**Product**
A benchtop automatic soldering robot. It brings a hot iron and solder wire to taught points on a board or assembly.

**Who and why**
Workshops of power and water utilities rebuild meters and control boards in small batches. They buy by tender, test every stated figure on delivery, and repair machines themselves for years.

**Targets**
- Working travel 500 x 500 mm, with 100 mm of lift
- Iron turns through a full circle to reach between tall components
- Speed 500 mm/s in a straight line, 600 degrees/s in turning
- Carries 10 kg of work and fixture, and 5 kg on the tool side
- Returns to a taught point within 0.1 mm
- Clears work up to 75 mm tall, fixture included
- Iron can be leaned by 20 degrees without teaching the points again
- Tip gives way by at least 4 mm when it lands
- Feeds flux-cored wire of 0.8 to 1.6 mm at 50 mm/s, without flux bursting out and throwing solder balls

**Must fit**
- Bench space 950 mm wide and 1,000 mm deep, height 950 mm, with everything in motion (pendant and its cord aside)
- 70 kg at most, for two people to lift
- Earthed 220 V socket; shop air at 0.5 MPa in 6 mm tube, switched for a tip cleaner
- Existing fixtures: two 6 mm dowels 126 mm apart, and M4 screws

**Safety and service**
- The head must not fall on an emergency stop or a mains failure
- Fuses and drives can be reached without lifting the machine off the bench
- Wearing parts are catalogue items
- Indoor use, with flux fumes and solder splashes

**Making**
- 400 a year
- The maker builds small automation machines. New tooling must also serve its other machine sizes, and fitters assemble with hand tools.

## Design

**Who moves, the iron or the work**

The field is square and the iron must also turn, so I need three straight axes and a rotation. A jointed arm is the tempting layout. With its base 150 mm behind the field it must reach √(250² + 650²) = 696 mm, and 0.1 mm at that reach is 0.008 degrees. That calls for reducers without play at each joint. Straight axes don't magnify an angle error like this.

A travelling portal over a fixed table would make the front-to-back motor push columns, beam and head. If the table moves instead, the motor pushes about 2 kg of table and 10 kg of work. So the table runs front to back (Y), a fixed beam carries the head sideways (X), and the head lifts (Z) and turns (R) the iron.

The travel sets the frame. The X saddle is 87 long: 500 + 87 + two 6 mm buffers makes 599, so the columns stand 600 apart, outside the base. On Y, 500 + 134 of saddle + 12 of buffers makes 646 in a room of 647. The head is wider than its saddle and passes in front of the columns.

**Belts at 500 mm/s**

A screw of 10 mm lead would have to turn at 3,000 rpm, where a stepper has little torque left. A 20-tooth pulley of 3 mm pitch moves 60 mm a turn, so 500 rpm is enough. The price is resolution: a full step is 0.3 mm, and the drivers must divide it.

A 2.0 N m motor on a pitch radius of 9.55 mm holds about 200 N. I count on 125 N at top speed from 24 V.

- Y: 125 N on 12 kg gives 10 m/s².
- X: head, slide and payload come to about 15 kg, so 8 m/s², and full speed after about 15 mm.
- Z: 2.7 kg of slide and 5 kg of payload weigh 76 N, a margin of 1.6. The motor's 2 N m power-off brake holds 209 N.

All three axes share motor size, pulley, idler, tensioner, belt clamp and size 15 rail. That suits both 400 a year and a buyer who stocks spares. The belts are endless catalogue lengths. Each idler slacks off by 5.5 mm, which frees 11 mm of belt to pass over the flanges.

Y and X have two rails and four blocks each. With 10 kg at the side edge of the fixture plate, 105 mm from the middle, the far rail sees 98 × (105 − 29.5) / 59 = 125 N of lift, little for such blocks. Z has one rail with two blocks 80 mm apart.

**A frame from profiles**

Castings would need patterns for every machine size. Extruded 6063 profiles are cut to other lengths from the same dies, so most of the base, the columns, the beam, its cover, the table's cover and both large saddles are extrusions. Milling is left to lengths, seats, seam edges, openings and holes. Both rail seats of a bed or beam are cut in one set-up with the motor's pilot, so rails and belt agree.

The beam's 8 x 110 web alone has 887,000 mm⁴. With 147 N in the middle of 600 mm it sags 0.01 mm. Sideways, each column has about 225,000 mm⁴ over 379 mm of free height. If both ends hold, 125 N sways the pair by 0.02 mm.

Most joints between fixture plate and head are dowelled; cross members, rails and guide blocks are held by their screws alone. Where two pins locate a column, a plate or the R housing, the second stands in a slot 0.02 mm wider than the pin, which takes up scatter in their distance. Smaller plates are milled from 6061, brackets are cut by laser and bent, and most small shafts and rollers are turned from stainless steel.

Splashes decide the shape of the table axis. Its rails lie in a trough under a fixed cover, and the saddle reaches out through slots 7 mm high at the sides. The fixture plate has two 6 mm dowel holes 126 mm apart and a grid of M4 threads.

**Turning and leaning about the tip**

The R shaft runs in two 6002 bearings 48 mm apart, preloaded by a wave spring. Five kilograms at the iron's radius of 85 mm load each with 49 × 85 / 48 = 87 N. A 0.45 N m stepper drives it 3 to 1. A fixed stop would cost part of the circle, so the stop is a pin that slides 7 mm each way and ends the turn at 185 degrees on either side.

If the iron leaned about a pivot in its mount, 155 mm above the tip, 22 degrees would shift the tip by 2 × 155 × sin 11° = 59 mm. I put the pivot at the tip instead: a curved key runs in an arc-shaped groove centred there, and two screws only clamp.

The iron rides on a miniature rail against a spring and yields 5 mm. The spring should give 2 to 5 N, and the weight of the floating parts adds to that.

**Opening the wire before it melts**

Flux bursts out when it boils inside closed solder. A toothed blade therefore scores the wire to its core as it drives it. A roller with a 90 degree V holds the wire under the blade, and a pair of gears makes both turn together. At 380 degrees/s the 18 mm blade feeds 60 mm/s.

One screw sets the depth. It acts 14 mm above the pivot and the roller sits 46 mm above, so a turn of 0.5 mm moves the roller 1.6 mm. Setting is sensitive, and a nylon patch keeps it.

**Power, leads and the stop**

The iron's controller measures 122 x 200 x 217 and the base has 99 mm of inner height, so it hangs outside the left column. Supply, drivers and cards sit on the floor tray. Head leads rise through the left column, except the iron's, which enters the beam from behind. All lie side by side in a 40 mm drag chain; with gaps they take 36.5 mm. The bend of 47.5 mm is over nine diameters of the thickest lead.

On a stop, the brake closes within 0.04 s and the drivers hold for 0.17 s more before two relays cut them. If the mains fail, the brake closes at 21.6 V. An air valve rated for 0.7 MPa, with 6 mm push-in ports, serves the tip cleaner.

**Assembly and service**

The table axis is built on the bench and set on the cross members. Then come front, rear, left column, beam with its axis, and right column. Head, feeder and iron follow, and the loaded tray goes in from below. The base is wired from above through two open bays, which the deck panels then close. Each panel hooks in at the front and takes two screws at the rear.

**Check against the brief**

- Travel 500 x 500 x 100: met, on X and Y as worked above. On Z, 100 of lift and 120 over the two blocks make 220 in the 221 between the buffers.
- Full circle: missed at the ends. Within 60 mm of the left end and 20 mm of the right, the arm would meet a column in its rear half turn, so the card forbids it there. Elsewhere the iron's lead and the wire tube must follow the whole turn in their free loops, which is to be tested. To free the ends, the R shaft must stand 40 mm farther forward, 135 mm from the columns' front against a swing of 129; rail loads rise by up to a quarter. The longer housing, the R sensor's place and the deeper head cover are to be worked out.
- 500 mm/s: met. 600 degrees/s: met on long turns only with full payload. Five kilograms at 85 mm is 0.036 kg m², and 0.8 N m needs about 140 degrees to reach speed.
- 10 kg and 5 kg: met by drives, brake and table guides as worked above. With the arm forward, 5 kg hangs 163 mm in front of the Z rail's seat and loads each Z block with 49 × 163 / 80 = 100 N. It hangs 216 mm in front of the X rails' seat and loads each of those rails with 49 × 216 / 63 = 168 N. Both are little for this size.
- 0.1 mm: to be tested. The motors have no encoders, so a lost step goes unnoticed until the next homing. The card must therefore compare its count with the home sensors after each board and halt on a difference; that routine is still to be written.
- 75 mm of work: met under the raised tip, with 86 mm. Missed with the tip down: the wire tube's free loop hangs only about 10 mm higher than the tip, so it may brush tall parts. A holder must lift the loop to 75 mm above the tip; its shape is to be worked out, and whether the tube then still follows the whole turn is to be tested.
- Lean: 22 degrees, met as an angle but missed at the tip. The key has 0.05 mm of play and spans 10 degrees to each side of its middle, so the tip can shift by 0.025 / sin 10° = 0.14 mm either way, more than the 0.1 allowed. A spring must press the key against one wall of its groove; its place and force are to be worked out, and whether taught points then hold is to be tested.
- Yield: met, 5 mm.
- Wire: 60 mm/s met with our own blade. The needle's bore is 1.7, so scored 1.6 wire has 0.1 to spare; that and the spatter are to be tested.
- Space: met, at about 840 wide with the iron's free lead at the right end, about 875 deep with the lead behind the controller, and 838 high.
- Mass: nominally 60 kg, met without a guard. Walls and roof of 850 x 700 x 720 mm round the moving axes are 2.8 m², or 7 kg in 2 mm polycarbonate. Whether frame, door and the deeper head stay within the last 3 kg is to be checked.
- Mains, air and fixtures: met. The earthed 220 V inlet has a 4 A fuse for 2.6 A, the valve's 0.7 MPa covers the shop's 0.5, and the plate has the dowel holes and threads asked for.
- Head held on a stop or mains failure: met by the brake. It acts through the Z drive's belts, and a single 15 wide belt would let the slide drop if it broke. So a 6 and a 9 wide belt share the pulleys; whether the narrower can hold the 76 N alone is to be checked.
- Service: met, as drivers and board fuses lie under the deck panels and the mains fuse is in the rear inlet, though the panel screws need access from behind.
- Catalogue wearing parts: missed in the feeder, where scoring blade, gears and pressure roller are our own parts; met for rails, belts, bearings and iron tip. The feeder must use the set of a bought scoring feeder, for which wire sizes and speed are to be checked.
- Tooling: missed for the deck panel, met for all other profiles. The panel's die fixes the width of the bays, so a base of another width needs another panel. The panels must be bent from sheet, which needs no die; their front hooks, rear threads and stiffness are to be worked out.
- Hand tools: met for screws, belts and plugs, missed for the clinched nuts and standoffs, the press fits of 0.03 to 0.04 mm in idler posts, roller arm and feeder gears, the welded head lid and the brazed needle. Those parts must reach the fitters already joined.

Against flux the guide blocks have only their wipers, so an interval for cleaning and greasing must be worked out. Nothing draws off the fumes; the guard named below must have a port for extraction. The ball bearings have a shield on each side, as open ones would let splashes in among the balls.

One more gap remains. There is no guard round the moving axes. One must be supplied, with its door wired into the stop circuit, and within the bench space and the 10 kg left; teaching inside it needs slow travel and an enabling switch. For the first, the card must hold the tip and the table to 250 mm/s each while points are taught, a limit that isn't in the model yet.

The model that follows doesn't have the R shaft's new place, the tube loop's holder, the key's spring, the bought feeder set, the bent deck panels, or the guard and enabling switch. All must be made before its release.

design.py (build123d, millimetres) builds the pieces and their assembly, and ends with product, the parts list, where each made piece names the folder of its shop programs. Its other words: bodies: what moves as one, the first standing still; joins: how the copies of a body hold; joints: a tree, each at 0 in the pose drawn; stops: copies that meet at the end of a range; couples: gears, screws, belts and cables; followers: pushed along until they touch; springs: their two ends; cables: drawn only; order: each copy with the way it comes from, and how far; show: about six seconds of the product at work; pushed: stays until it is moved on; slings: cloth or cord fast to two bodies; carries: the load of its use; yearly: how many are made in a year; spec: the ratings, loads, sizes and flows of such a product; drives: what moves each axis; tools: tool points with their payload. Part 1 of 5:

FILE: design.py
"""Benchtop soldering robot: table axis Y, gantry axes X and Z, turning iron R and a scoring wire feeder."""

import math
from functools import cache
from itertools import accumulate

from build123d import *


UP, DOWN, LEFT, RIGHT, FRONT, BACK = (0, 0, 1), (0, 0, -1), (-1, 0, 0), (1, 0, 0), (0, -1, 0), (0, 1, 0)
SIDES = (-1, 1)

# ---------------------------------------------------------------- Base
BASE_W, BASE_H, FLOOR_Z = 600, 120, 15
DECK_Z = FLOOR_Z + BASE_H
NOSE_D, BASE_L, REAR_D = 63, 660, 12  # depths of front profile, sides and rear profile
REAR_Y = NOSE_D + BASE_L
SLOPE, STEP_H, RECESS = 43, 39, 17  # 45 degree control face, and the switch strip under it
NOSE_WALL, END_CAP_T, REAR_WALL = 3.5, 6, 3
STRIP_WALL = 2.5  # the rockers snap into 0.8 to 3
NOSE_PORTS = ((56.5, 113.5), (6.5, 45.5), (47, 6.5))  # screw ports of the front profile
LEDGE_T, LEDGE_END, LEDGE_SCREW_Y = 5, 80, 72  # ledge under the deck's ribs
SIDE_W, SIDE_WEB, BAND_T, BAND_H, SIDE_FLANGE = 28, 6, 12, 18, 8
BAND_Z = (33, 99)  # thick bands of the sides, which take the threads
T_SLOT_IN, T_SLOT_W = 17, 6
SEAM_X, DECK_SKIN, RIB_W, RIB_IN = 141, 5, 10, 20
RIB_Z = 114  # underside of deck ribs and bed
BAY_W, SEAM_GAP, PANEL_FRONT_GAP = BASE_W / 2 - SIDE_W - SEAM_X, 0.4, 0.6  # each deck panel lifts out of its bay
PANEL_PIN_Z, PANEL_SCREW_Z, PANEL_TILT, PRY_SLOT = 119, 122, 2, (7, 14)
EDGE_STOCK, FACE_STOCK = 1, 0.5  # on the raw extrusions
BED_RIB_X, BED_SCREW_X = 125, 51
MEMBER_W, MEMBER_H, MEMBER_WALL, MEMBER_PORT, MEMBER_Y = 40, 30, 4, 12.5, (170, 560)
TRAY_T, TRAY_Y, TRAY_SCREW_X = 2, (45, REAR_Y + REAR_D), 282
FOOT_D, FOOT_X, FOOT_Y = 30, 282, (110, 690)
KEYPAD_X, KEYPAD_W, KEYPAD_H, DISPLAY_X, DISPLAY_UP = -125, 114, 42, -158.5, 6
BUTTON_X, STOP_X, CONTROL_DOWN = (15, 58, 101, 144, 241), 186, 1.5  # the buttons stand a little below the slope's middle
BUTTON_D, STOP_D = 19, 16
ROCKER_X, ROCKER_Z, ROCKER_CUT, ROCKER_RELIEF = (133, 208), 33.5, (29, 22), 3.2  # KCD4
SOCKET_X, SOCKET_Z, D_SUB_PITCH, D_SUB_CUT = -157, 29, 25, (19, 11)  # nine-pin D connector, IEC 60807-3
FAN_X, FAN_Z, FAN_T, FAN_PITCH = 120, 70, 25, 50
INLET_X, INLET_Z, INLET_PITCH, INLET_CUT = 230, 60, 40, (28, 32)  # IEC 60320 C14
GLAND_X, GLAND_Z, AIR_X, AIR_Z = -245, 70, (-150, -120), 40

# ---------------------------------------------------------------- Electrics on the floor tray
SUPPLY_AT, SUPPLY_SIZE, SUPPLY_HOLES = Pos(195, 330, FLOOR_Z), (115, 215, 30), (50, 150)
DRIVER_SIZE, DRIVER_PITCH = (118, 76, 34), 112
DRIVES = ("feed", "Z", "R", "X", "Y")
DRIVER_AT = [Pos(-185, 140 + 90 * k, FLOOR_Z) for k in range(len(DRIVES))]
STANDOFF_H, BOARD_T = 8, 1.6
CARD_AT, CARD_SIZE, CARD_HOLES = Pos(0, 290, FLOOR_Z - TRAY_T + STANDOFF_H), (120, 170), (110, 160)
BOARD_AT, BOARD_SIZE, BOARD_HOLES = Pos(175, 500, FLOOR_Z - TRAY_T + STANDOFF_H), (160, 100), (150, 90)  # its fuses lie under the right deck panel
BOARD_PLUGS = {"supply": (73, 28), **{name: (-73, 14 * k - 28) for k, name in enumerate(DRIVES)}, "fan": (58, -20), "valve": (-10, -18),
               **{name: (x, -43) for name, x in (("brake", -56), ("card", -15), ("stop", 16), ("rocker", 31))}}
VALVE_AT, VALVE_PITCH, VALVE_H = Pos(-190, 600, FLOOR_Z), 20, 20

# ---------------------------------------------------------------- Keyed plugs and cable clips
MOTOR_PLUG, SMALL_PLUG, SOCKET_H, SOCKET_WALL, PLUG_IN, PLUG_OUT = (12, 6), (8, 4), 5, 1, 4, 2
PLUG_GRIP, SOCKET_EAR, SOCKET_EAR_T, SOCKET_TAIL = 0.04, 9, 2, 5.8
ROUND_PLUG_D, ROUND_PLUG_L, ROUND_THREAD, ROUND_INSERT, ROUND_SOCKET_L = 16, 34, 7, 12, 32  # GX16, five poles
CLIP_W, CLIP_FOOT = 9, 2
CLIP_EAR, CLIP_SLIT = 1.5, 1  # the two ears of the coupling's clip still stand apart when its band lies on the coupling
EARS_H = 2 * CLIP_EAR + CLIP_SLIT
LEAD_CLIP, LOOP_CLIP, PLUG_CLIP = (5, 3.5, 9), (7, 4.5, 10), (ROUND_PLUG_D, 9.5, 15)  # bore, outer radius, reach of the screw

# ---------------------------------------------------------------- Parts that the three belt axes share
# Each axis has a frame of its own: u along the travel, v across, w out of the rail seat.
TRAVEL = 500
BELT_PITCH, PULLEY_TEETH, WHEEL_TEETH = 3, 20, 60  # HTD 3M
BELT_L = {"Y": 1245, "X": 1176, "Z": 360}  # endless, tensioned to 55 N a run
CENTRES = {axis: (length - PULLEY_TEETH * BELT_PITCH) / 2 for axis, length in BELT_L.items()}
PITCH_LINE, BELT_BACK = 0.38, 1.2
BELT_IN = BELT_PITCH * PULLEY_TEETH / (2 * math.pi) - PITCH_LINE  # tip radius of the small pulleys
BELT_OUT = BELT_IN + BELT_BACK
BELT_W, BELT_FOOT, FLANGE_D, FLANGE_T, PULLEY_HUB = 15, 2.5, 22, 1.5, 6.5
Z_BELTS = {"Z belt": (2.3, 9), "Z second belt": (11.7, 6)}  # foot and width; side by side on the same pulleys, so that one is left if the other breaks; whether the narrower holds the slide alone is to be checked
SEAT_T = 8  # wall between rail seat and motor face
RAIL_W, RAIL_H, RAIL_PITCH, RAIL_GRIP = 15, 12.5, 60, 7.2  # EGR15U rail
BLOCK_W, BLOCK_L, GUIDE_H, BLOCK_PITCH, BLOCK_THREAD = 34, 40, 24, 26, 6  # EGH15SA block
SHOULDER_W, SHOULDER_H = 3, 1.5
NEMA23, NEMA23_PITCH, NEMA23_PILOT, NEMA23_SHAFT, NEMA23_FLANGE = 56.4, 47.14, 38.1, 8, 5
NEMA17, NEMA17_PITCH, NEMA17_PILOT, NEMA17_SHAFT, NEMA17_L = 42, 31, 22, 5, 48
AXIS_MOTOR_L, BRAKE_D, BRAKE_L, SHAFT_FLAT, NEMA23_SOCKET, NEMA17_SOCKET = 76, 50, 30, 0.5, 30, 14
ANCHOR_L, ANCHOR_BACK, ANCHOR_SCREW_V, JAW_T, JAW_SCREW_U, JAW_SCREW_W = 22, 6.5, (-5.5, 2.5), 3, 7, 21
TENSIONER_T, TENSIONER_W, TENSIONER_SCREW_U, JACK_W, JACK_L = 8, 20, (22, 36), 11.2, 16
TAKE_UP, SLACK_OFF = 1.5, 5.5  # slacked off, the idler gives 11 of belt; 9.5 lift its teeth over a flange
POST_D, POST_STUB, PRESS, RING_PRESS = 10, 8, 0.03, 0.01
IDLER_BEARING, IDLER_BEARING_W = (6, 13, 5), (1.5, 13.5)  # 686
IDLER_TOP = IDLER_BEARING_W[1] + IDLER_BEARING[2]
BUFFER_D, BUFFER_H, Z_BUFFER_D, Z_BUFFER_H = 10, 6, 12, 20
SENSOR_PITCH, SENSOR_BASE, SENSOR_L, SENSOR_W, SENSOR_H = 19, 6, 26, 12, 14
FLAG_T, FLAG_L, FLAG_H, FLAG_FOOT, FLAG_HOLE_V, FLAG_PITCH = 1, 20, 16, 11.5, 7.5, 10

# ---------------------------------------------------------------- Table axis Y
MODULE_W, MODULE_H, MODULE_FRONT, END_PLATE_T = 130, 25, 60, 8
MODULE_IN = (MODULE_FRONT + END_PLATE_T, REAR_Y - END_PLATE_T)  # room between the end plates
UPSTAND_H, TROUGH_X, PORT_X, PORT_H, COVER_SCREW_X, COVER_SCREW_H = 10, 56, 52, 5.5, 60, 20.5
Y_SEAT_Z, Y_RAIL_X, Y_RAIL_L, Y_BLOCK_U = RIB_Z + SEAT_T, 29.5, 640, 47
TABLE_Y, TABLE_Z, TABLE_W, TABLE_D, TABLE_T = 177, 180, 210, 170, 10
GRID_PITCH, GRID_COUNT, TABLE_DOWEL_Y = (21, 22), (10, 8), 63
TABLE_SCREW_Y = 1.5 * GRID_PITCH[1]  # the plate's four screws stand in places of its grid
Y_SADDLE_L, RISER_X, RISER_W, WING_T, SADDLE_T = 134, 71, 10, 4, 9
COVER_SKIN, COVER_LIP_X, COVER_GAP = 2.5, 50, 2  # the cover's lips carry a hand clear of the saddle
Y_ANCHOR_U, Y_FLAG_U, Y_MOTOR_Y, Y_SENSOR_Y, Y_LEAD_Y, TABLE_PIN_Y = -14, 10, 690, 654, 626, 44
Y_MID = sum(MODULE_IN) / 2
Y_RANGE = (Y_MID - TRAVEL / 2 - TABLE_Y, Y_MID + TRAVEL / 2 - TABLE_Y)

# ---------------------------------------------------------------- Gantry axis X
COLUMN_W, COLUMN_D, COLUMN_Y, COLUMN_TOP, COLUMN_CAP_T, COLUMN_LINE = 33, 100, 600, 625, 1.5, 3
COLUMN_WALLS = (6, 5, 8)  # inner, outer, front and rear
COLUMN_SCREW_Y, CAP_SCREW_X, CAP_SCREW_IN = (620, 680), 326, 4.5
BEAM_Z, BEAM_H, LIP_Y, LIP_T = 569, 110, 603, 5
X_SEAT_Y, X_RAIL_V, X_RAIL_L, X_BLOCK_U = 636, 31.5, 594, 23.5
DUCT_H, CELL_WALL, BEAM_PORT_Y, BEAM_PORT_V, BEAM_PIN_V = 70, 4, (642, 686), 45, 37
BEAM_COVER_H, BEAM_COVER_L, BEAM_COVER_T, BEAM_COVER_BEVEL = 87, 658, 6, 9
GROOVES, GROOVE_PITCH, GROOVE_W, GROOVE_DEPTH, BEAM_COVER_SCREW = 5, 5.5, 2.5, 0.4, (324, 16.5)
BEAM_BACK_T, BEAM_BACK_END, BEAM_BACK_SCREW_X = 1, 240, (-280, -30, 220)
X_SADDLE_L, X_SADDLE_WEB, PAD_V, PAD_SCREW_U = 87, 9, 52.5, 36
SCREW_WELL, SCREW_WELL_R, SCREW_WELL_OUT = (11, 14), 3.5, 1.5  # the blocks' outer screws sit in wells through the saddle's arms
X_ANCHOR_U, X_MOTOR_X, X_BUFFER_Y = -5, 271, 611
CHAIN_Y, CHAIN_W, CHAIN_H, CHAIN_R, CHAIN_WALL = 664, 48, 20, 47.5, 1.6
CHAIN_START, CHAIN_BEND, CHAIN_LINKS, CHAIN_TAB, CHAIN_SCREW_Y, COMB_T = -205, 46, 10, 28, 9, 3
LEADS, LEAD_GAP = {"feed": 4, "wire": 2.5, "Z": 5, "Z home": 2.5, "R home": 2.5, "R": 4, "brake": 3, "iron": 5}, 1  # side by side in the chain
LOOM_W = sum(LEADS.values()) + LEAD_GAP * len(LEADS)
LANE = {name: edge - (d + LEAD_GAP + LOOM_W) / 2 for (name, d), edge in zip(LEADS.items(), accumulate(d + LEAD_GAP for d in LEADS.values()))}
CHAIN_FEED_X, GROMMET_Z = -257, 551  # where the cables rise to the chain, and where the iron lead enters the duct
BEAM_TOP = BEAM_Z + BEAM_H / 2
SHELF_Z = BEAM_TOP + 2 * CHAIN_R  # underside of the chain's upper run
HEATER_X, HEATER_Y, HEATER_Z, HEATER_SIZE = -401, 606, 406, (122, 200, 217)  # temperature controller
BRACKET_T, BRACKET_Y, BRACKET_UP, BRACKET_OUT = 3, (622, 762), 70, 115

# ---------------------------------------------------------------- Head, with axes Z and R
HEAD_X, HEAD_W, HEAD_FRONT, HEAD_BACK, HEAD_Z = -215, 132, 463, 590, (486, 838)
HEAD_SHEET, HEAD_BEND, HOOD_Y, HOOD_Z = 1.5, 12, 648.5, 746
X_RANGE = (-TRAVEL / 2 - HEAD_X, TRAVEL / 2 - HEAD_X)
Z_RANGE = (-100, 0)  # the iron's lead just clears the head at the top
PLATE_W, PLATE_Y, PLATE_Z = HEAD_W - 2 * HEAD_SHEET, HEAD_BACK - SEAT_T, (494, 834)
HEAD_FLOOR_T, COVER_SCREW_Z, FLOOR_SCREW_Y = 6, (502, 670, 757), 484
SHAFT_X, SHAFT_Y, SHAFT_D = -235, 505, 16
Z_BELT_X, Z_ANCHOR_Z, Z_MOTOR_Z, Z_FLAG_V, Z_SENSOR_Z = -195, 770, 795, -30, 772
Z_GROOVE, Z_RAIL_L, Z_RAIL_Z, Z_BLOCK_Z, Z_BUFFER_OFF = 1, 220, 627, (637, 717), 116.5
SLIDE_X, SLIDE_Z, SLIDE_T, SLIDE_TAB = (-270, -162), (597, 782), 9, (65, 18)
SLIDE_Y = PLATE_Y + Z_GROOVE - GUIDE_H - SLIDE_T  # front face of the slide
HOUSING_W, HOUSING_Z, HOUSING_NOSE, HOUSING_FLANGE, HOUSING_LIP, HOUSING_HOLES = 44, (600, 662), 21, (68, 10), 3, (56, 44)
R_BEARING, R_SEAT = (15, 32, 9), 32.02  # 6002
WAVE_SPRING, WAVE_STRIP = (27, 31.5, 2), 0.4  # preloads both bearings with 100 N
R_SPACER_L = HOUSING_Z[1] - HOUSING_Z[0] - HOUSING_LIP - 2 * R_BEARING[2] - WAVE_SPRING[2]
R_PLATE_T, R_CENTRES, R_BELT_W, R_BELT_UP, R_WHEEL_H, R_FLAG_R, R_FLAT = 6, 48.8, 9, 16, 29, 36.5, 1  # 225 mm belt
R_TAKE_UP, R_SLACK_OFF = 1, 4.5  # slacked off, the R motor gives 8 of belt; 7 lift its teeth over a flange
R_STOP_R, R_STOP_TRAVEL, R_STOP_D, R_STOP_H, R_STOP_FOOT, R_STOP_PLAY = 21, 7, 6, 13.5, (9, 1.5), 0.2  # a sliding pin ends R at 185 each way
R_POSE = -6
# Homing: Z rises, X goes to X_HOME, and only then R turns to R_HOME. Each flag covers its sensor on one side of home, so the card knows which way to go.
# At X_HOME the columns stand 138 from the R shaft, and the mount swings 129 at full lean. Under X 25 and over X 445 the card keeps the arm out of its rear half turn.
X_HOME, R_HOME = 35, 10
X_FLAG_X, X_FLAG_Z, X_FLAG_L, X_FLAG_H = -218, BEAM_TOP + SENSOR_W / 2, 80, 19
X_SENSOR_X = X_FLAG_X - X_FLAG_L / 2 + X_HOME
SHELF_T, SHELF_W, SHELF_DROP = 2, 32, 23
BAR_X, BAR_Z, BAR_H, BAR_T = (-389, -243), 726, 20, 8
CLIP_X, CLIP_Z, COUPLING_X, COUPLING_Z = -160, 655, -276, 707  # the iron's lead is gripped and plugged behind the head
LOOP_X, LOOP_CLIP_Z, NOTCH_Z = (-157, -187.5), (620, 631), 725  # the leads of the Z slide hang in a U between two clips

# ---------------------------------------------------------------- Iron mount; x is measured from the R shaft
ARM_Z, ARM_H, ARM_W, LEG_X, LEG_FOOT, ARM_BORE, CLAMP_GAP = 460, 16, 30, (24, 34), 402, 12, 1
TIP_Z, IRON_X, IRON_D, SLEEVE_D = 266, 85, 17, 16
ARC_T, ARC_R, ARC_SLOT_R, ARC_SPAN, ARC_FRONT = 10, (134, 177), 155, 37, 18
ARC_SCREW_R, TILT_SCREW_ANGLES, TILT_RANGE, ARC_SPARE_ANGLES = (143, 168), (7.5, 11.5), 22, (26, 34)
ARC_GROOVE, ARC_KEY = (10, 3), (9.95, 2.5)  # the tilt plate's curved key runs in the arc's groove
TILT_X, TILT_T, TILT_Z, TILT_Y = LEG_X[1] + ARC_T, 12, (366, 442), (-17, 37)
FLOAT_RAIL, FLOAT_RAIL_Z, FLOAT_BLOCK, FLOAT_Z, FLOAT_HOLES = (9, 6.5, 56), 413, (20, 10, 29), 418, (15, 10)  # MGN9C
CRADLE_X, CRADLE_T, CRADLE_W, CRADLE_FOOT, TONGUE_T = TILT_X + TILT_T + FLOAT_BLOCK[1], 5, 22, 406, 4
LUG_Z, LUG_W, LUG_SCREW_Y, LUG_OUT = (428, 438), 34, 12.5, 16
STUD_X, THUMB_D, THUMB_Z, THUMB_BORE = 48.5, 9, (451, 466), (6.5, 8)
FLOAT_RANGE = THUMB_Z[0] - TILT_Z[1] - TONGUE_T
NEEDLE_CLAMP_Z, ROD_X, ROD_Y, ROD_D, ROD_Z = (350, 364), -10, -18, 5, (306, 384)  # from the iron's axis
NEEDLE_LEAN, SWIVEL_UP, SWIVEL_OFF, SWIVEL_T, HOLDER_D = 36.5, 60, 8, 10, 6
NEEDLE_AIM, NEEDLE_GAP, NEEDLE_TURN = (0, -1.2, TIP_Z + 0.5), 6, 14  # the wire crosses the gap and meets the end of the tip
HOLDER_SPAN, HOLDER_PLAY, NEEDLE_SEAT = (20, 76), 0.03, (2.2, 18)
NEEDLE_D, WIRE_WAY = 2.11, 1.7  # needle tube of 14 gauge, ISO 9626, for wire to 1.6
NEEDLE_FLARE = (2.5, 1.5)  # its mouth is wider than the tube's bore of 2
TUBE_D, HOLDER_THREAD, FERRULE_THREAD = 4, 10, 30  # the PTFE tube screws into an M4 thread at each end

# ---------------------------------------------------------------- Wire feeder
FEEDER_X, FEEDER_Z, FEEDER_T = (-389, -305), (566, 756), 6
FEEDER_Y = HEAD_BACK - FEEDER_T  # front face of its plate
CASE_X, CASE_Z, CASE_FRONT, CASE_SHEET, CASE_BEND, CASE_WALL = (-383, -313), (605, 700), 533, 1, 2, 8
SKIRT_FRONT, SKIRT_Z, CASE_SCREW_Z = 553, 579, (636, 675)
FEED_Z, BLADE_Y, GEAR_MODULE, GEAR_TEETH, GEAR_T, GEAR_BORE, BACKLASH = 646, 562, 1, 18, 4, 10, 0.2
ROLLER_Y = BLADE_Y - GEAR_MODULE * GEAR_TEETH
WIRE_Y, GEAR_X = (BLADE_Y + ROLLER_Y) / 2, CASE_X[0] - 5  # the gears' inner face
DISC_D, DISC_T, BLADE_D, BLADE_T, BLADE_TEETH, BLADE_BORE, BLADE_LAND = 16.4, 5, 18, 0.5, 20, 8, 0.1
WIRE_X = GEAR_X - GEAR_T - DISC_T - BLADE_T / 2
# The roller's 90 degree V centres the wire under the blade. Wire of 1.0 is scored to its core as drawn;
# for 0.8 the roller comes 0.1 closer, and for 1.6 it stands 0.45 off, where the gears' contact ratio is still 1.1.
ROLLER_D, ROLLER_L, ROLLER_GROOVE, GEAR_PRESS = 18.6, 14.5, 1, 0.04
ROLLER_BEARING = (3, 7, 3)  # 683, both clear of the gear's press fit
ROLLER_SEAT, ROLLER_BEARING_W = ROLLER_BEARING[1] - RING_PRESS, (GEAR_T + 0.5, ROLLER_L - ROLLER_BEARING[2])
ROCKER_Y, ROCKER_SHAFT_Z, ROCKER_D, SWING_T, LEVER_X, LEVER_W, LEVER_FRONT = 574, 600, 6, 4, -333, 14, 518
SWING_W, SWING_KNEE, SHIM, END_FLOAT = 11, -18, (6, 12, 0.5), 0.05  # shim and lever hold the motor wall between them
ROCKER_PLAY, ROCKER_GRIP = 0.05, 5.92  # the ground shaft runs in its walls and is tight in the roller arm
PADDLE_Z, DEPTH_X, DEPTH_Z = (614, 624), -369, 614  # a key through the case sets how deep the blade scores
TAIL_DROP, SPRING_SEAT, LEVER_SCREW_X, RELEASE_RANGE = 12, (10.5, 2), -361, 6.4  # 25 N on the paddle lift the roller by 5
OUTLET_Z, OUTLET_LEFT, OUTLET_FRONT, FERRULE_D, FERRULE_Z = (606, 624), -406, 545, 8, (581, 636)
FERRULE_MOUTH, FERRULE_WAY, SIGHT_D, SIGHT_UP = 6, 1.8, 2, 13  # a 60 degree funnel takes the wire in; the tube shows in a sight hole
GUIDE_Z, WIRE_SENSOR_Z = 669, 690
BUSH_X, BUSH_Z, BUSH_D, WIRE_SOCKET_X, WIRE_SOCKET_Z = -363, 688, 16, -339, 677  # ways of the leads into the case
SPOOL_X, SPOOL_Z, SPOOL_D, SPOOL_W, SPOOL_BORE, SPINDLE_COLLAR, SPINDLE_L = -376, 755, 66, 28, 14, 6, 84

# ---------------------------------------------------------------- Teach pendant
PENDANT_AT = Pos(-3, 18, TABLE_Z) * Rot(0, 0, -3)
PENDANT_L, PENDANT_H, PENDANT_HEAD, PENDANT_GRIP = 267, 26, (150, 114), 104
SCREEN_SIZE, SCREEN_Y, KEYS_SIZE, KEYS_Y = (133, 80), 210, (88, 134), 75


# ================================================================ Where the pieces stand
def facing(point, way):
    """A place at the point, its z along the way."""
    return Location(Plane(origin=point, z_dir=way))


def frame(point, x, z):
    return Location(Plane(origin=point, x_dir=x, z_dir=z))


def spots(place, way, points):
    return [place * facing(point, way) for point in points]


def half(span):
    return -span / 2, span / 2


def corners(width, depth):
    return [(i * width / 2, j * depth / 2) for i in SIDES for j in SIDES]


def row(length, pitch):
    """Even steps about the middle of a length."""
    count = int((length - 16) // pitch) + 1
    return [(k - (count - 1) / 2) * pitch for k in range(count)]


def leaning(radius, angle):
    """y and z of a point on the arc, leaning back from the upright."""
    return radius * math.sin(math.radians(angle)), radius * math.cos(math.radians(angle))


HERE = Location()
NOSE_AT = Pos(0, 0, FLOOR_Z)
END_CAP_AT = {hand: Pos(hand * (BASE_W - END_CAP_T) / 2, 0, FLOOR_Z) for hand in SIDES}
SIDE_AT = {hand: Pos(hand * BASE_W / 2, NOSE_D, FLOOR_Z) for hand in SIDES}
REAR_AT = Pos(0, REAR_Y, FLOOR_Z)
MEMBER_AT = [Pos(0, y, BAND_Z[1]) for y in MEMBER_Y]
PANEL_AT = [Pos(hand * (SEAM_X + BAY_W / 2), NOSE_D + PANEL_FRONT_GAP, RIB_Z) for hand in SIDES]
BED_AT = Pos(0, NOSE_D, RIB_Z)
TRAY_AT = Pos(0, sum(TRAY_Y) / 2, FLOOR_Z - TRAY_T)
SLOPE_AT = frame((0, SLOPE / 2, DECK_Z - SLOPE / 2), RIGHT, (0, -1, 1))
KEYPAD_AT, DISPLAY_AT = SLOPE_AT * Pos(KEYPAD_X, 0), SLOPE_AT * Pos(DISPLAY_X, DISPLAY_UP)
BUTTON_AT, STOP_AT = [SLOPE_AT * Pos(x, -CONTROL_DOWN) for x in BUTTON_X], SLOPE_AT * Pos(STOP_X, -CONTROL_DOWN)
ROCKER_AT = [frame((x, RECESS, ROCKER_Z), RIGHT, FRONT) for x in ROCKER_X]
SOCKET_AT = frame((SOCKET_X, RECESS, SOCKET_Z), RIGHT, FRONT)
JACK_POST_H = 5
PLUG_AT = [SOCKET_AT * Pos(0, 0, 1 + JACK_POST_H), PENDANT_AT * frame((0, 0, PENDANT_H / 2), RIGHT, FRONT)]
FAN_AT = frame((FAN_X, REAR_Y, FAN_Z), RIGHT, FRONT)
FAN_NUT_AT = [FAN_AT * Pos(x, y, FAN_T) for x, y in corners(FAN_PITCH, FAN_PITCH)]
INLET_AT, GLAND_AT = (frame((x, REAR_Y + REAR_WALL, z), LEFT, BACK) for x, z in ((INLET_X, INLET_Z), (GLAND_X, GLAND_Z)))
AIR_AT = [frame((x, REAR_Y + REAR_WALL, AIR_Z), LEFT, BACK) for x in AIR_X]
EARTH_AT = {"tray": Pos(INLET_X, REAR_Y - 90, FLOOR_Z), "side": frame((BASE_W / 2 - BAND_T, MEMBER_Y[1], BAND_Z[0]), UP, LEFT),
            "front": frame((ROCKER_X[1], LEDGE_SCREW_Y, RIB_Z - LEDGE_T), LEFT, DOWN), "rear": frame((INLET_X - 45, REAR_Y, INLET_Z + 15), LEFT, FRONT)}
FOOT_AT = [Pos(hand * FOOT_X, y, FLOOR_Z) for hand in SIDES for y in FOOT_Y]
STANDOFF_AT = [Pos(at.position.X + x, at.position.Y + y, FLOOR_Z - TRAY_T) for at, holes in ((CARD_AT, CARD_HOLES), (BOARD_AT, BOARD_HOLES)) for x, y in corners(*holes)]

END_PLATE_AT = [Pos(0, MODULE_IN[0], DECK_Z), Pos(0, MODULE_IN[1], DECK_Z) * Rot(0, 0, 180)]
Y_COVER_AT, Y_SADDLE_AT = Pos(0, Y_MID, DECK_Z + MODULE_H), Pos(0, TABLE_Y, Y_SEAT_Z + GUIDE_H)
TABLE_AT = Pos(0, TABLE_Y, TABLE_Z - TABLE_T)
COLUMN_AT = {hand: Pos(hand * BASE_W / 2, COLUMN_Y, FLOOR_Z) for hand in SIDES}
COLUMN_CAP_AT = [Pos(hand * (BASE_W + COLUMN_W) / 2, COLUMN_Y + COLUMN_D / 2, COLUMN_TOP) * Rot(0, 0, 90 - 90 * hand) for hand in SIDES]
BEAM_AT, BEAM_COVER_AT = Pos(0, X_SEAT_Y, BEAM_Z), Pos(0, COLUMN_Y, BEAM_Z)
BEAM_BACK_AT = frame((0, COLUMN_Y + COLUMN_D + BEAM_BACK_T, BEAM_Z), RIGHT, FRONT)
X_SADDLE_AT = Pos(HEAD_X, X_SEAT_Y - GUIDE_H, BEAM_Z)
X_SADDLE_D = X_SADDLE_AT.position.Y - HEAD_BACK
CHAIN_AT = Pos(CHAIN_START, CHAIN_Y, BEAM_TOP)
HEATER_AT = Pos(HEATER_X, HEATER_Y, HEATER_Z)
BRACKET_AT = Pos(-BASE_W / 2 - COLUMN_W, BRACKET_Y[0], HEATER_Z - BRACKET_T)

Y_AXIS, X_AXIS, Z_AXIS = frame((0, 0, Y_SEAT_Z), BACK, UP), frame((0, X_SEAT_Y, BEAM_Z), RIGHT, FRONT), frame((Z_BELT_X, PLATE_Y, 0), UP, FRONT)
AXES = {"Y": Y_AXIS, "X": X_AXIS, "Z": Z_AXIS}
PULLEY_AT = {k: AXES[k] * Pos(u, 0) for k, u in zip(AXES, (Y_MOTOR_Y, X_MOTOR_X, Z_MOTOR_Z))}
IDLER_AT = {k: PULLEY_AT[k] * Pos(-CENTRES[k], 0) for k in AXES}
ANCHOR_AT = {k: AXES[k] * Pos(u, 0) for k, u in zip(AXES, (TABLE_Y + Y_ANCHOR_U, HEAD_X + X_ANCHOR_U, Z_ANCHOR_Z))}
MOTOR_AT = {k: PULLEY_AT[k] * Pos(0, 0, -SEAT_T) for k in AXES}
MOTOR_CASE_AT = {k: MOTOR_AT[k] * Rot(0, 0, 90 if k == "X" else 0) for k in AXES}  # each socket faces left
TENSIONER_AT = {k: IDLER_AT[k] * Pos(0, 0, -SEAT_T) * Rot(180, 0, 0) for k in AXES}
Y_RAIL_AT = [Y_AXIS * Pos(Y_MID, side * Y_RAIL_X) for side in SIDES]
X_RAIL_AT = [X_AXIS * Pos(0, side * X_RAIL_V) for side in SIDES]
Z_RAIL_AT = Z_AXIS * Pos(Z_RAIL_Z, Z_BELT_X - SHAFT_X, -Z_GROOVE)
BLOCK_AT = {
    "Y": [Y_AXIS * Pos(TABLE_Y + end * Y_BLOCK_U, side * Y_RAIL_X) for side in SIDES for end in SIDES],
    "X": [X_AXIS * Pos(HEAD_X + end * X_BLOCK_U, side * X_RAIL_V) for side in SIDES for end in SIDES],
    "Z": [Z_RAIL_AT * Pos(z - Z_RAIL_Z, 0) for z in Z_BLOCK_Z],
}
SENSOR_AT = {
    "Y": Y_AXIS * Pos(Y_SENSOR_Y, 0) * Rot(0, 0, 180),
    "X": frame((X_SENSOR_X, LIP_Y + SENSOR_H, X_FLAG_Z), LEFT, FRONT),
    "Z": Z_AXIS * Pos(Z_SENSOR_Z, Z_FLAG_V),
    "R": frame((SHAFT_X, SLIDE_Y, HOUSING_Z[1] + R_WHEEL_H + FLAG_T / 2), RIGHT, FRONT),
}
FLAG_AT = {
    "Y": Y_AXIS * Pos(TABLE_Y + Y_FLAG_U, 0, GUIDE_H),
    "X": frame((X_FLAG_X, HEAD_BACK, X_FLAG_Z), RIGHT, FRONT),
    "Z": Z_AXIS * Pos(Z_ANCHOR_Z, Z_FLAG_V, GUIDE_H),
}
BUFFER_AT = [facing((0, y, Y_SEAT_Z + GUIDE_H + SADDLE_T / 2), way) for y, way in zip(MODULE_IN, (BACK, FRONT))] + [facing((hand * BASE_W / 2, X_BUFFER_Y, BEAM_Z), (-hand, 0, 0)) for hand in SIDES]
Z_BUFFER_AT = [facing((SHAFT_X, PLATE_Y + Z_GROOVE, Z_RAIL_Z + end * Z_BUFFER_OFF), FRONT) for end in SIDES]

PLATE_AT, HEAD_AT = Pos(HEAD_X, PLATE_Y, PLATE_Z[0]), Pos(HEAD_X, HEAD_FRONT, HEAD_Z[0])
LID_AT, HEAD_FLOOR_AT = Pos(HEAD_X, HEAD_FRONT, HEAD_Z[1]), Pos(HEAD_X, HEAD_FRONT, PLATE_Z[0] - HEAD_FLOOR_T)
SLIDE_AT = Pos(SHAFT_X, SLIDE_Y, SLIDE_Z[0])
HOUSING_AT, R_PLATE_AT = (Pos(SHAFT_X, SHAFT_Y, z) for z in HOUSING_Z)
R_MOTOR_AT = R_PLATE_AT * Pos(R_CENTRES, 0)
WAVE_SPRING_AT = R_PLATE_AT * Pos(0, 0, -WAVE_SPRING[2])
R_BEARING_AT = [HOUSING_AT * Pos(0, 0, HOUSING_LIP), WAVE_SPRING_AT * Pos(0, 0, -R_BEARING[2])]
R_SPACER_AT = R_BEARING_AT[0] * Pos(0, 0, R_BEARING[2])
SHELF_AT = Pos(CHAIN_START - CHAIN_TAB + SHELF_W / 2, HEAD_BACK, SHELF_Z)
BAR_AT, CLIP_AT = Pos(BAR_X[0], HEAD_BACK, BAR_Z), frame((CLIP_X, HEAD_BACK, CLIP_Z), LEFT, BACK)
LOOP_CLIP_AT = [frame((x, y, z), ear, FRONT) for x, y, z, ear in zip(LOOP_X, (PLATE_Y, SLIDE_Y), LOOP_CLIP_Z, (LEFT, RIGHT))]
PLUG_CLIP_AT = frame((COUPLING_X - ROUND_SOCKET_L / 2, HEAD_BACK + BAR_T, COUPLING_Z), UP, BACK)
COUPLING_AT = frame((COUPLING_X, HEAD_BACK + BAR_T + PLUG_CLIP[1], COUPLING_Z), UP, RIGHT)
STATION_SOCKET_AT = frame((HEATER_X + 36, HEATER_Y + HEATER_SIZE[1] + ROUND_THREAD + 1, GROMMET_Z), UP, BACK)

WRIST = Pos(SHAFT_X, SHAFT_Y, 0) * Rot(0, 0, R_POSE)
ARM_AT, R_WHEEL_AT = WRIST * Pos(0, 0, ARM_Z), WRIST * Pos(0, 0, HOUSING_Z[1])
R_STOP_AT = R_WHEEL_AT * Pos(0, R_STOP_R)
ARC_AT, TILT_AT = WRIST * Pos(LEG_X[1], 0, TIP_Z + ARC_SLOT_R), WRIST * Pos(TILT_X, 0, TILT_Z[1])
FLOAT_RAIL_AT = WRIST * frame((TILT_X + TILT_T, 0, FLOAT_RAIL_Z), UP, RIGHT)
FLOAT_BLOCK_AT = FLOAT_RAIL_AT * Pos(FLOAT_Z - FLOAT_RAIL_Z, 0)
CRADLE_AT, IRON_AT = WRIST * Pos(IRON_X, 0, LUG_Z[0]), WRIST * Pos(IRON_X, 0, TIP_Z)
STUD_AT = WRIST * Pos(STUD_X, 0, TILT_Z[1])
NEEDLE_SIDE = WRIST * Pos(IRON_X, 0, 0) * Rot(0, 0, NEEDLE_TURN)
NEEDLE_CLAMP_AT, ROD_AT = NEEDLE_SIDE * Pos(0, 0, NEEDLE_CLAMP_Z[0]), NEEDLE_SIDE * Pos(ROD_X, ROD_Y, ROD_Z[0])
NEEDLE_AT = NEEDLE_SIDE * Pos(*NEEDLE_AIM) * Rot(NEEDLE_LEAN, 0, 0)
SWIVEL_AT = NEEDLE_AT * Pos(0, 0, SWIVEL_UP)

FEEDER_AT = Pos(FEEDER_X[0], FEEDER_Y, FEEDER_Z[0])
BUSH_AT = frame((BUSH_X, HEAD_BACK, BUSH_Z), RIGHT, FRONT)
WALL_AT = [Pos(x, FEEDER_Y, CASE_Z[0]) for x in (CASE_X[0], CASE_X[1] - CASE_WALL)]
CASE_AT, SKIRT_AT = Pos(CASE_X[0], CASE_FRONT, CASE_Z[0]), Pos(CASE_X[0], SKIRT_FRONT, SKIRT_Z)
FEED_MOTOR_AT = frame((CASE_X[0] + CASE_WALL, BLADE_Y, FEED_Z), UP, LEFT)
SMALL_MOTOR_AT = [R_MOTOR_AT, FEED_MOTOR_AT * Rot(0, 0, -90)]
HUB_AT, ROLLER_AT = (frame((GEAR_X, y, FEED_Z), UP, LEFT) for y in (BLADE_Y, ROLLER_Y))
ROCKER_SHAFT_AT = frame((CASE_X[1], ROCKER_Y, ROCKER_SHAFT_Z), UP, LEFT)
SWING_AT, LEVER_AT = Pos(GEAR_X + 0.5, ROCKER_Y, ROCKER_SHAFT_Z), Pos(LEVER_X, ROCKER_Y, ROCKER_SHAFT_Z)
LEVER_SPRING_AT = facing((LEVER_X, FEEDER_Y + SPRING_SEAT[1], ROCKER_SHAFT_Z - TAIL_DROP), FRONT)
OUTLET_AT, FERRULE_AT = Pos(WIRE_X, WIRE_Y, OUTLET_Z[0]), Pos(WIRE_X, WIRE_Y, FERRULE_Z[0])
GUIDE_AT, WIRE_SENSOR_AT = frame((CASE_X[0], WIRE_Y + 4.5, GUIDE_Z), UP, LEFT), frame((CASE_X[0], WIRE_Y, WIRE_SENSOR_Z), UP, LEFT)
SPINDLE_AT = frame((SPOOL_X, FEEDER_Y, SPOOL_Z), RIGHT, FRONT)
SPOOL_AT = SPINDLE_AT * Pos(0, 0, SPINDLE_COLLAR)
WASHER_T, DRAG_SPRING_L, LEVER_SPRING_L, FLOAT_SPRING_L = 1.6, 37, 17.5, 13

# Mouths of the sockets: on their own pieces, then where their plugs stand
LARGE_SOCKET, SMALL_SOCKET = (frame((0, size / 2 + SOCKET_H, -back), RIGHT, BACK) for size, back in ((NEMA23, NEMA23_SOCKET), (NEMA17, NEMA17_SOCKET)))
BRAKE_SOCKET = frame((0, BRAKE_D / 2 + SOCKET_H - 1, -AXIS_MOTOR_L - BRAKE_L / 2), RIGHT, BACK)
SENSOR_SOCKET = frame((SENSOR_L / 2 + SOCKET_H, 0, SENSOR_BASE / 2), BACK, RIGHT)
MOTOR_PLUG_AT = {**{k: MOTOR_CASE_AT[k] * LARGE_SOCKET for k in AXES}, **{k: at * SMALL_SOCKET for k, at in zip(("R", "feed"), SMALL_MOTOR_AT)}}
SMALL_PLUG_AT = {**{k: at * SENSOR_SOCKET for k, at in SENSOR_AT.items()}, "brake": MOTOR_CASE_AT["Z"] * BRAKE_SOCKET,
                 "wire": frame((WIRE_SOCKET_X, HEAD_BACK + SOCKET_H, WIRE_SOCKET_Z), RIGHT, BACK)}


# ================================================================ Screws
PITCH = {3: 0.5, 4: 0.7, 5: 0.8, 6: 1, 8: 1.25}
CLEARANCE = {3: 3.4, 4: 4.5, 5: 5.5, 6: 6.6, 8: 9}
COUNTERBORE = {3: 6.5, 4: 8, 5: 10, 6: 11, 8: 14}
WASHERS = {"Washer": {3: (3.2, 7, 0.5), 4: (4.3, 9, 0.8)},  # ISO 7089
           "Toothed washer": {4: (4.3, 8, 0.5), 5: (5.3, 10, 0.6), 6: (6.4, 11, 0.7)}}  # DIN 6798 A, pressed flat; it bites through the anodising
PLAIN, TOOTHED = WASHERS
LUG_T, LUG_UP = 1, WASHERS[TOOTHED][4][2]  # an earth lug lies on a toothed washer
CLINCH_HOLE = 5.4  # for M4 self-clinching nuts
STANDARD = {"Cap screw": "ISO4762", "Button screw": "ISO7380", "Countersunk screw": "ISO10642", "Set screw": "ISO4026", "Hexagon screw": "ISO4017"}
CAP, BUTTON, SUNK, SET, HEX = STANDARD


class Screws:
    """A pattern of like screws. Each place is the middle of a head's bearing face, z away from the work.
    grip: what the screws clamp; room: how far a counterbore reaches above the bearing face; washer: the kind under each head."""

    every = []

    def __init__(self, kind, d, length, grip, body, places, room=0, washer=None):
        self.kind, self.d, self.length, self.grip, self.body, self.places, self.room = kind, d, length, grip, body, places, room
        self.piece = f"{kind} M{d}x{length}"
        before = sum(len(other.places) for other in Screws.every if other.piece == self.piece)
        self.copies = [f"{self.piece}-{before + k + 1}" for k in range(len(places))]
        before = sum(len(other.washers) for other in Screws.every if (other.washer, other.d) == (washer, d))
        self.washer, self.washers = washer, [f"{washer} M{d}-{before + k + 1}" for k in range(len(places))] if washer else []
        self.lift = WASHERS[washer][d][2] if washer else 0
        Screws.every.append(self)


DOWEL_L, DOWEL_HELD, DOWEL_NAME = 12, {4: 7, 6: 6}, {4: "Small dowel", 6: "Dowel"}
PIN_LEAD, PIN_ROOM = 0.4, 1.5  # lead-in of a dowel's hole, and room beyond its end
PIN_SLOT, PIN_SLOT_PLAY = 1, 0.02  # the second dowel of a pair stands in a slot: between its centres, and play across it
PIN_DEPTH = {d: DOWEL_L - held + PIN_ROOM for d, held in DOWEL_HELD.items()}  # in the piece that is located


class Dowels:
    """Dowels of one size. Each place is on the face of the copy that it is pressed into, z out of that copy."""

    every = []

    def __init__(self, d, body, holders, places):
        self.d, self.body, self.holders, self.places = d, body, holders, places
        before = sum(len(other.places) for other in Dowels.every if other.d == d)
        self.copies = [f"{DOWEL_NAME[d]}-{before + k + 1}" for k in range(len(places))]
        Dowels.every.append(self)


def both_hands(x, points):
    """Places on the left and right faces, each facing outward."""
    return [facing((hand * x, y, z), (hand, 0, 0)) for hand in SIDES for y, z in points]


HOST = {"Y": "frame", "X": "frame", "Z": "carriage"}
RIDER = {"Y": "table", "X": "carriage", "Z": "slide"}
SADDLE_GRIP = {"Y": 5, "X": 4.5, "Z": 4.5}
PANEL_RIB_X = [hand * x for hand in SIDES for x in (SEAM_X + RIB_IN, SEAM_X + BAY_W - RIB_IN)]

MEMBER_SCREWS = Screws(CAP, 6, 20, 5, "frame", both_hands(BASE_W / 2 - BAND_T + 5, [(y + k * MEMBER_PORT, BAND_Z[1]) for y in MEMBER_Y for k in SIDES]), room=7, washer=TOOTHED)
BED_SCREWS = Screws(CAP, 5, 12, MEMBER_WALL, "frame", spots(HERE, DOWN, [(hand * BED_SCREW_X, y, RIB_Z - MEMBER_WALL) for hand in SIDES for y in MEMBER_Y]), room=MEMBER_H, washer=TOOTHED)
PANEL_SCREWS = Screws(BUTTON, 5, 12, REAR_WALL, "frame", spots(HERE, BACK, [(x, REAR_Y + REAR_WALL, PANEL_SCREW_Z) for x in PANEL_RIB_X]), washer=TOOTHED)
LEDGE_SCREWS = [Screws(CAP, 5, length, LEDGE_T, "frame", spots(HERE, DOWN, [(hand * x, LEDGE_SCREW_Y, RIB_Z - LEDGE_T) for hand in SIDES])) for x, length in ((BED_RIB_X, 16), (BED_SCREW_X, 12))]
END_CAP_SCREWS = Screws(SUNK, 4, 16, END_CAP_T, "frame", both_hands(BASE_W / 2, [(y, FLOOR_Z + z) for y, z in NOSE_PORTS]))
REAR_SCREWS = Screws(BUTTON, 5, 12, REAR_WALL, "frame", spots(HERE, BACK, [(hand * (BASE_W - BAND_T) / 2, REAR_Y + REAR_WALL, z) for hand in SIDES for z in BAND_Z]), washer=TOOTHED)
TRAY_SCREWS = Screws(BUTTON, 4, 8, TRAY_T, "frame", spots(Pos(0, 0, FLOOR_Z - TRAY_T), DOWN, [(hand * x, y, 0) for hand in SIDES for x, y in ((100, 56), (TRAY_SCREW_X, 200), (TRAY_SCREW_X, 400), (TRAY_SCREW_X, 600))]))
SUPPLY_SCREWS = Screws(BUTTON, 4, 6, TRAY_T, "frame", spots(SUPPLY_AT, DOWN, [(x, y, -TRAY_T) for x, y in corners(*SUPPLY_HOLES)]))
DRIVER_SCREWS = Screws(BUTTON, 4, 8, 3, "frame", [at * Pos(end * DRIVER_PITCH / 2, 0, 3) for at in DRIVER_AT for end in SIDES])
BOARD_SCREWS = Screws(BUTTON, 3, 6, BOARD_T, "frame", [at * Pos(0, 0, STANDOFF_H + BOARD_T) for at in STANDOFF_AT])
VALVE_SCREWS = Screws(CAP, 4, 25, VALVE_H, "frame", [VALVE_AT * Pos(end * VALVE_PITCH / 2, 0, VALVE_H) for end in SIDES])
EARTH_SCREWS = {k: Screws(BUTTON, 4, 8, LUG_UP + LUG_T, "frame", [EARTH_AT[k] * Pos(0, 0, LUG_UP + LUG_T)]) for k in ("tray", "side", "front")}
EARTH_STUD = Screws(BUTTON, 4, 10, REAR_WALL + LUG_UP + LUG_T, "frame", spots(EARTH_AT["rear"], DOWN, [(0, 0, -REAR_WALL)]))
FAN_SCREWS = Screws(BUTTON, 4, 35, REAR_WALL + FAN_T, "frame", spots(FAN_AT, DOWN, [(x, y, -REAR_WALL) for x, y in corners(FAN_PITCH, FAN_PITCH)]))
INLET_SCREWS = Screws(BUTTON, 3, 6, 3, "frame", [INLET_AT * Pos(end * INLET_PITCH / 2, 0, 3) for end in SIDES])

COLUMN_SCREWS = Screws(CAP, 8, 16, COLUMN_WALLS[0], "frame", both_hands(BASE_W / 2 + COLUMN_WALLS[0], [(y, z) for y in COLUMN_SCREW_Y for z in BAND_Z]), room=COLUMN_W)
BEAM_SCREWS = Screws(CAP, 6, 20, COLUMN_WALLS[0], "frame", both_hands(BASE_W / 2 + COLUMN_WALLS[0], [(y, BEAM_Z + k * BEAM_PORT_V) for y in BEAM_PORT_Y for k in SIDES]), room=COLUMN_W)
COLUMN_CAP_SCREWS = Screws(BUTTON, 3, 8, COLUMN_CAP_T, "frame", [Pos(hand * CAP_SCREW_X, y, COLUMN_TOP + COLUMN_CAP_T) for hand in SIDES for y in (COLUMN_Y + CAP_SCREW_IN, COLUMN_Y + COLUMN_D - CAP_SCREW_IN)])
BEAM_COVER_SCREWS = Screws(BUTTON, 4, 12, BEAM_COVER_T, "frame", spots(BEAM_COVER_AT, FRONT, [(i * BEAM_COVER_SCREW[0], -BEAM_COVER_T, k * BEAM_COVER_SCREW[1]) for i in SIDES for k in SIDES]))
BEAM_BACK_SCREWS = Screws(BUTTON, 3, 6, BEAM_BACK_T, "frame", spots(BEAM_BACK_AT, DOWN, [(x, k * BEAM_PORT_V, 0) for x in BEAM_BACK_SCREW_X for k in SIDES]))

BRACKET_SCREWS = Screws(BUTTON, 5, 8, BRACKET_T, "frame", spots(BRACKET_AT, LEFT, [(-BRACKET_T, y, z) for y in (12, 58) for z in (24, BRACKET_UP - 10)]))
HEATER_SCREWS = Screws(BUTTON, 4, 8, BRACKET_T, "frame", spots(HEATER_AT, DOWN, [(x, 86 + y, -BRACKET_T) for x, y in corners(74, 116)]))
CHAIN_SCREWS = [Screws(BUTTON, 4, 6, CHAIN_WALL, body, [Pos(CHAIN_START - CHAIN_TAB + 7, CHAIN_Y + k * CHAIN_SCREW_Y, z + CHAIN_WALL) for k in SIDES]) for body, z in (("frame", BEAM_TOP), ("carriage", SHELF_Z))]

RAIL_SCREWS = {k: Screws(CAP, 4, 14, RAIL_GRIP, HOST[k], [at * Pos(u, 0, RAIL_GRIP) for at in rails for u in row(length, RAIL_PITCH)])
               for k, rails, length in (("Y", Y_RAIL_AT, Y_RAIL_L), ("X", X_RAIL_AT, X_RAIL_L), ("Z", [Z_RAIL_AT], Z_RAIL_L))}
BLOCK_SCREWS = {k: Screws(CAP, 4, 10, SADDLE_GRIP[k], RIDER[k], [at * Pos(0, side * BLOCK_PITCH / 2, GUIDE_H + SADDLE_GRIP[k]) for at in BLOCK_AT[k] for side in SIDES], room=18 if k == "X" else 6) for k in AXES}
ANCHOR_SCREWS = {k: Screws(CAP, 3, 12, 5, RIDER[k], [ANCHOR_AT[k] * Pos(0, v, GUIDE_H + 5) for v in ANCHOR_SCREW_V], room=6) for k in AXES}
JAW_SCREWS = {k: Screws(CAP, 3, 20, ANCHOR_BACK + BELT_OUT, RIDER[k], spots(ANCHOR_AT[k], BACK, [(end * JAW_SCREW_U, ANCHOR_BACK, JAW_SCREW_W) for end in SIDES])) for k in AXES}
MOTOR_SCREWS = {k: Screws(CAP, 4, 12, NEMA23_FLANGE, HOST[k], spots(MOTOR_AT[k], DOWN, [(x, y, -NEMA23_FLANGE) for x, y in corners(NEMA23_PITCH, NEMA23_PITCH)])) for k in AXES}
PULLEY_SCREWS = {k: Screws(SET, 3, 5, 0, f"{k} rotor", spots(PULLEY_AT[k], RIGHT, [(NEMA23_SHAFT / 2 - SHAFT_FLAT + 5, 0, -2.5)]) + spots(PULLEY_AT[k], BACK, [(0, NEMA23_SHAFT / 2 + 5, -2.5)])) for k in AXES}
TENSIONER_SCREWS = {k: Screws(CAP, 4, 16, TENSIONER_T, HOST[k], [TENSIONER_AT[k] * Pos(u, 0, TENSIONER_T) for u in TENSIONER_SCREW_U], washer=PLAIN) for k in AXES}
JACK_SCREWS = {k: Screws(SET, 4, JACK_L, 0, HOST[k], spots(TENSIONER_AT[k], LEFT, [(TENSIONER_SCREW_U[0] - 3.5 - JACK_L, 0, JACK_W)])) for k in AXES}
POST_TOP = IDLER_TOP - 0.2  # short of the stack, so that the screw clamps the inner rings
POST_SCREWS = {k: Screws(BUTTON, 3, 6, IDLER_TOP - POST_TOP, HOST[k], [IDLER_AT[k] * Pos(0, 0, IDLER_TOP)], washer=PLAIN) for k in AXES}
SENSOR_SCREWS = {k: Screws(BUTTON, 3, 12, SENSOR_BASE, body, [SENSOR_AT[k] * Pos(end * SENSOR_PITCH / 2, 0, SENSOR_BASE) for end in SIDES]) for k, body in (("Y", "frame"), ("Z", "carriage"), ("R", "slide"))}
SENSOR_SCREWS["X"] = Screws(CAP, 3, 16, SENSOR_W, "frame", spots(SENSOR_AT["X"], FRONT, [(end * SENSOR_PITCH / 2, -SENSOR_W / 2, SENSOR_BASE / 2) for end in SIDES]))
FLAG_SCREWS = {k: Screws(BUTTON, 3, 6, FLAG_T, RIDER[k], spots(FLAG_AT[k], DOWN, [(end * FLAG_PITCH / 2, FLAG_HOLE_V, -FLAG_T) for end in SIDES])) for k in AXES}

END_PLATE_SCREWS = Screws(CAP, 5, 16, 3, "frame", [p for at in END_PLATE_AT for p in spots(at, FRONT, [(hand * PORT_X, -3, PORT_H + 0.5) for hand in SIDES])], room=6)
Y_COVER_SCREWS = Screws(CAP, 3, 12, 5, "frame", [p for at in END_PLATE_AT for p in spots(at, FRONT, [(hand * COVER_SCREW_X, -5, COVER_SCREW_H) for hand in SIDES])], room=4)
TABLE_SCREWS = Screws(CAP, 5, 12, 4.5, "table", [TABLE_AT * Pos(x, y, 4.5) for x, y in corners(2 * RISER_X, 2 * TABLE_SCREW_Y)], room=6)

PLATE_SCREWS = Screws(CAP, 5, 12, 3, "carriage", spots(Pos(HEAD_X, HEAD_BACK - 3, BEAM_Z), FRONT, [(x, 0, z) for x, z in corners(2 * PAD_SCREW_U, 2 * PAD_V)]), room=6)
HEAD_FLOOR_SCREWS = Screws(CAP, 4, 14, HEAD_FLOOR_T, "carriage", spots(HEAD_FLOOR_AT, DOWN, [(hand * 48, HEAD_BACK - HEAD_FRONT - SEAT_T / 2, 0) for hand in SIDES]))
HEAD_SCREWS = Screws(BUTTON, 3, 8, HEAD_SHEET, "carriage", [Pos(HEAD_X, 0, 0) * p for p in both_hands(HEAD_W / 2, [(HEAD_BACK - SEAT_T / 2, z) for z in COVER_SCREW_Z] + [(FLOOR_SCREW_Y, PLATE_Z[0] - HEAD_FLOOR_T / 2)])])
SHELF_SCREWS = Screws(BUTTON, 4, 8, SHELF_T, "carriage", spots(SHELF_AT, BACK, [(end * 8, SHELF_T, 8 - SHELF_DROP) for end in SIDES]))
BAR_SCREWS = Screws(CAP, 5, 16, BAR_T, "carriage", spots(HERE, BACK, [(BAR_X[1] - x, HEAD_BACK + BAR_T, BAR_Z) for x in (9, 28)]))
CLIP_SCREW, *LOOP_SCREWS = (Screws(BUTTON, 3, 8, CLIP_FOOT, body, [at * Pos(clip[2], 0, CLIP_FOOT)]) for at, clip, body in (
    (CLIP_AT, LEAD_CLIP, "carriage"), (LOOP_CLIP_AT[0], LOOP_CLIP, "carriage"), (LOOP_CLIP_AT[1], LOOP_CLIP, "slide")))
PLUG_CLIP_SCREW = Screws(BUTTON, 3, 12, EARS_H, "carriage", [PLUG_CLIP_AT * Pos(PLUG_CLIP[2], 0, EARS_H)])
HOUSING_SCREWS = Screws(CAP, 5, 16, HOUSING_FLANGE[1], "slide", spots(Pos(SHAFT_X, SLIDE_Y - HOUSING_FLANGE[1], sum(HOUSING_Z) / 2), FRONT, [(x, 0, z) for x, z in corners(*HOUSING_HOLES)]))
R_PLATE_SCREWS = Screws(BUTTON, 4, 16, R_PLATE_T, "slide", [R_PLATE_AT * Pos(hand * 16.5, y, R_PLATE_T) for hand in SIDES for y in (-15.5, 34)])
R_MOTOR_SCREWS = Screws(HEX, 3, 10, R_PLATE_T, "slide", [R_MOTOR_AT * Pos(x, y, R_PLATE_T) for x, y in corners(NEMA17_PITCH, NEMA17_PITCH)], washer=PLAIN)  # a spanner reaches them under the belt
R_PULLEY_SCREW = Screws(SET, 3, 5, 0, "R rotor", spots(R_MOTOR_AT, RIGHT, [(NEMA17_SHAFT / 2 - SHAFT_FLAT + 5, 0, 11)]))
R_WHEEL_SCREW = Screws(SET, 4, 16, 0, "wrist", spots(R_WHEEL_AT, FRONT, [(0, -(R_BEARING[0] / 2 - R_FLAT + 16), 11)]))  # it stands out of the hub and meets the stop pin

ARM_SCREWS = Screws(CAP, 4, 20, 11, "wrist", spots(ARM_AT, LEFT, [(-10.5, side * 10, -ARM_H / 2) for side in SIDES]), room=5)
ARC_SCREWS = Screws(CAP, 4, 14, 5.5, "wrist", spots(WRIST, LEFT, [(LEG_X[1] - 5.5, 0, TIP_Z + r) for r in ARC_SCREW_R]), room=5)
TILT_SCREWS = Screws(CAP, 4, 20, ARC_T - ARC_KEY[1], "tilt", spots(WRIST * Pos(0, 0, TIP_Z), LEFT, [(LEG_X[1], *leaning(ARC_SLOT_R, angle)) for angle in TILT_SCREW_ANGLES]), washer=PLAIN)
FLOAT_RAIL_SCREWS = Screws(CAP, 3, 8, 3, "tilt", [FLOAT_RAIL_AT * Pos(u, 0, 3) for u in row(FLOAT_RAIL[2], 20)])
CRADLE_SCREWS = Screws(CAP, 3, 8, CRADLE_T, "float", [FLOAT_BLOCK_AT * Pos(u, v, FLOAT_BLOCK[1] + CRADLE_T) for v, u in corners(*FLOAT_HOLES)])
IRON_SCREWS = Screws(CAP, 4, 20, 12, "float", spots(CRADLE_AT, RIGHT, [(11.5, side * LUG_SCREW_Y, (LUG_Z[1] - LUG_Z[0]) / 2) for side in SIDES]), room=5)
NEEDLE_CLAMP_SCREW = Screws(SET, 4, 8, 0, "float", spots(NEEDLE_CLAMP_AT, RIGHT, [(SLEEVE_D / 2 + 8, 0, 7)]))
ROD_SCREW = Screws(SET, 3, 5, 0, "float", spots(ROD_AT, FRONT, [(0, -ROD_D / 2 - 5, NEEDLE_CLAMP_Z[0] + 7 - ROD_Z[0])]))
ROD_BLOCK_SCREW = Screws(CAP, 4, 20, 0, "float", spots(ROD_AT, FRONT, [(0, -ROD_D / 2 - 20, 9)]))
SWIVEL_SCREW = Screws(CAP, 3, 16, SWIVEL_T, "float", spots(SWIVEL_AT, LEFT, [(-1.5 * SWIVEL_T, SWIVEL_OFF, 5)]))
HOLDER_SCREW = Screws(CAP, 3, 12, 0, "float", spots(SWIVEL_AT, RIGHT, [(HOLDER_D / 2 + 12, 0, -4)]))
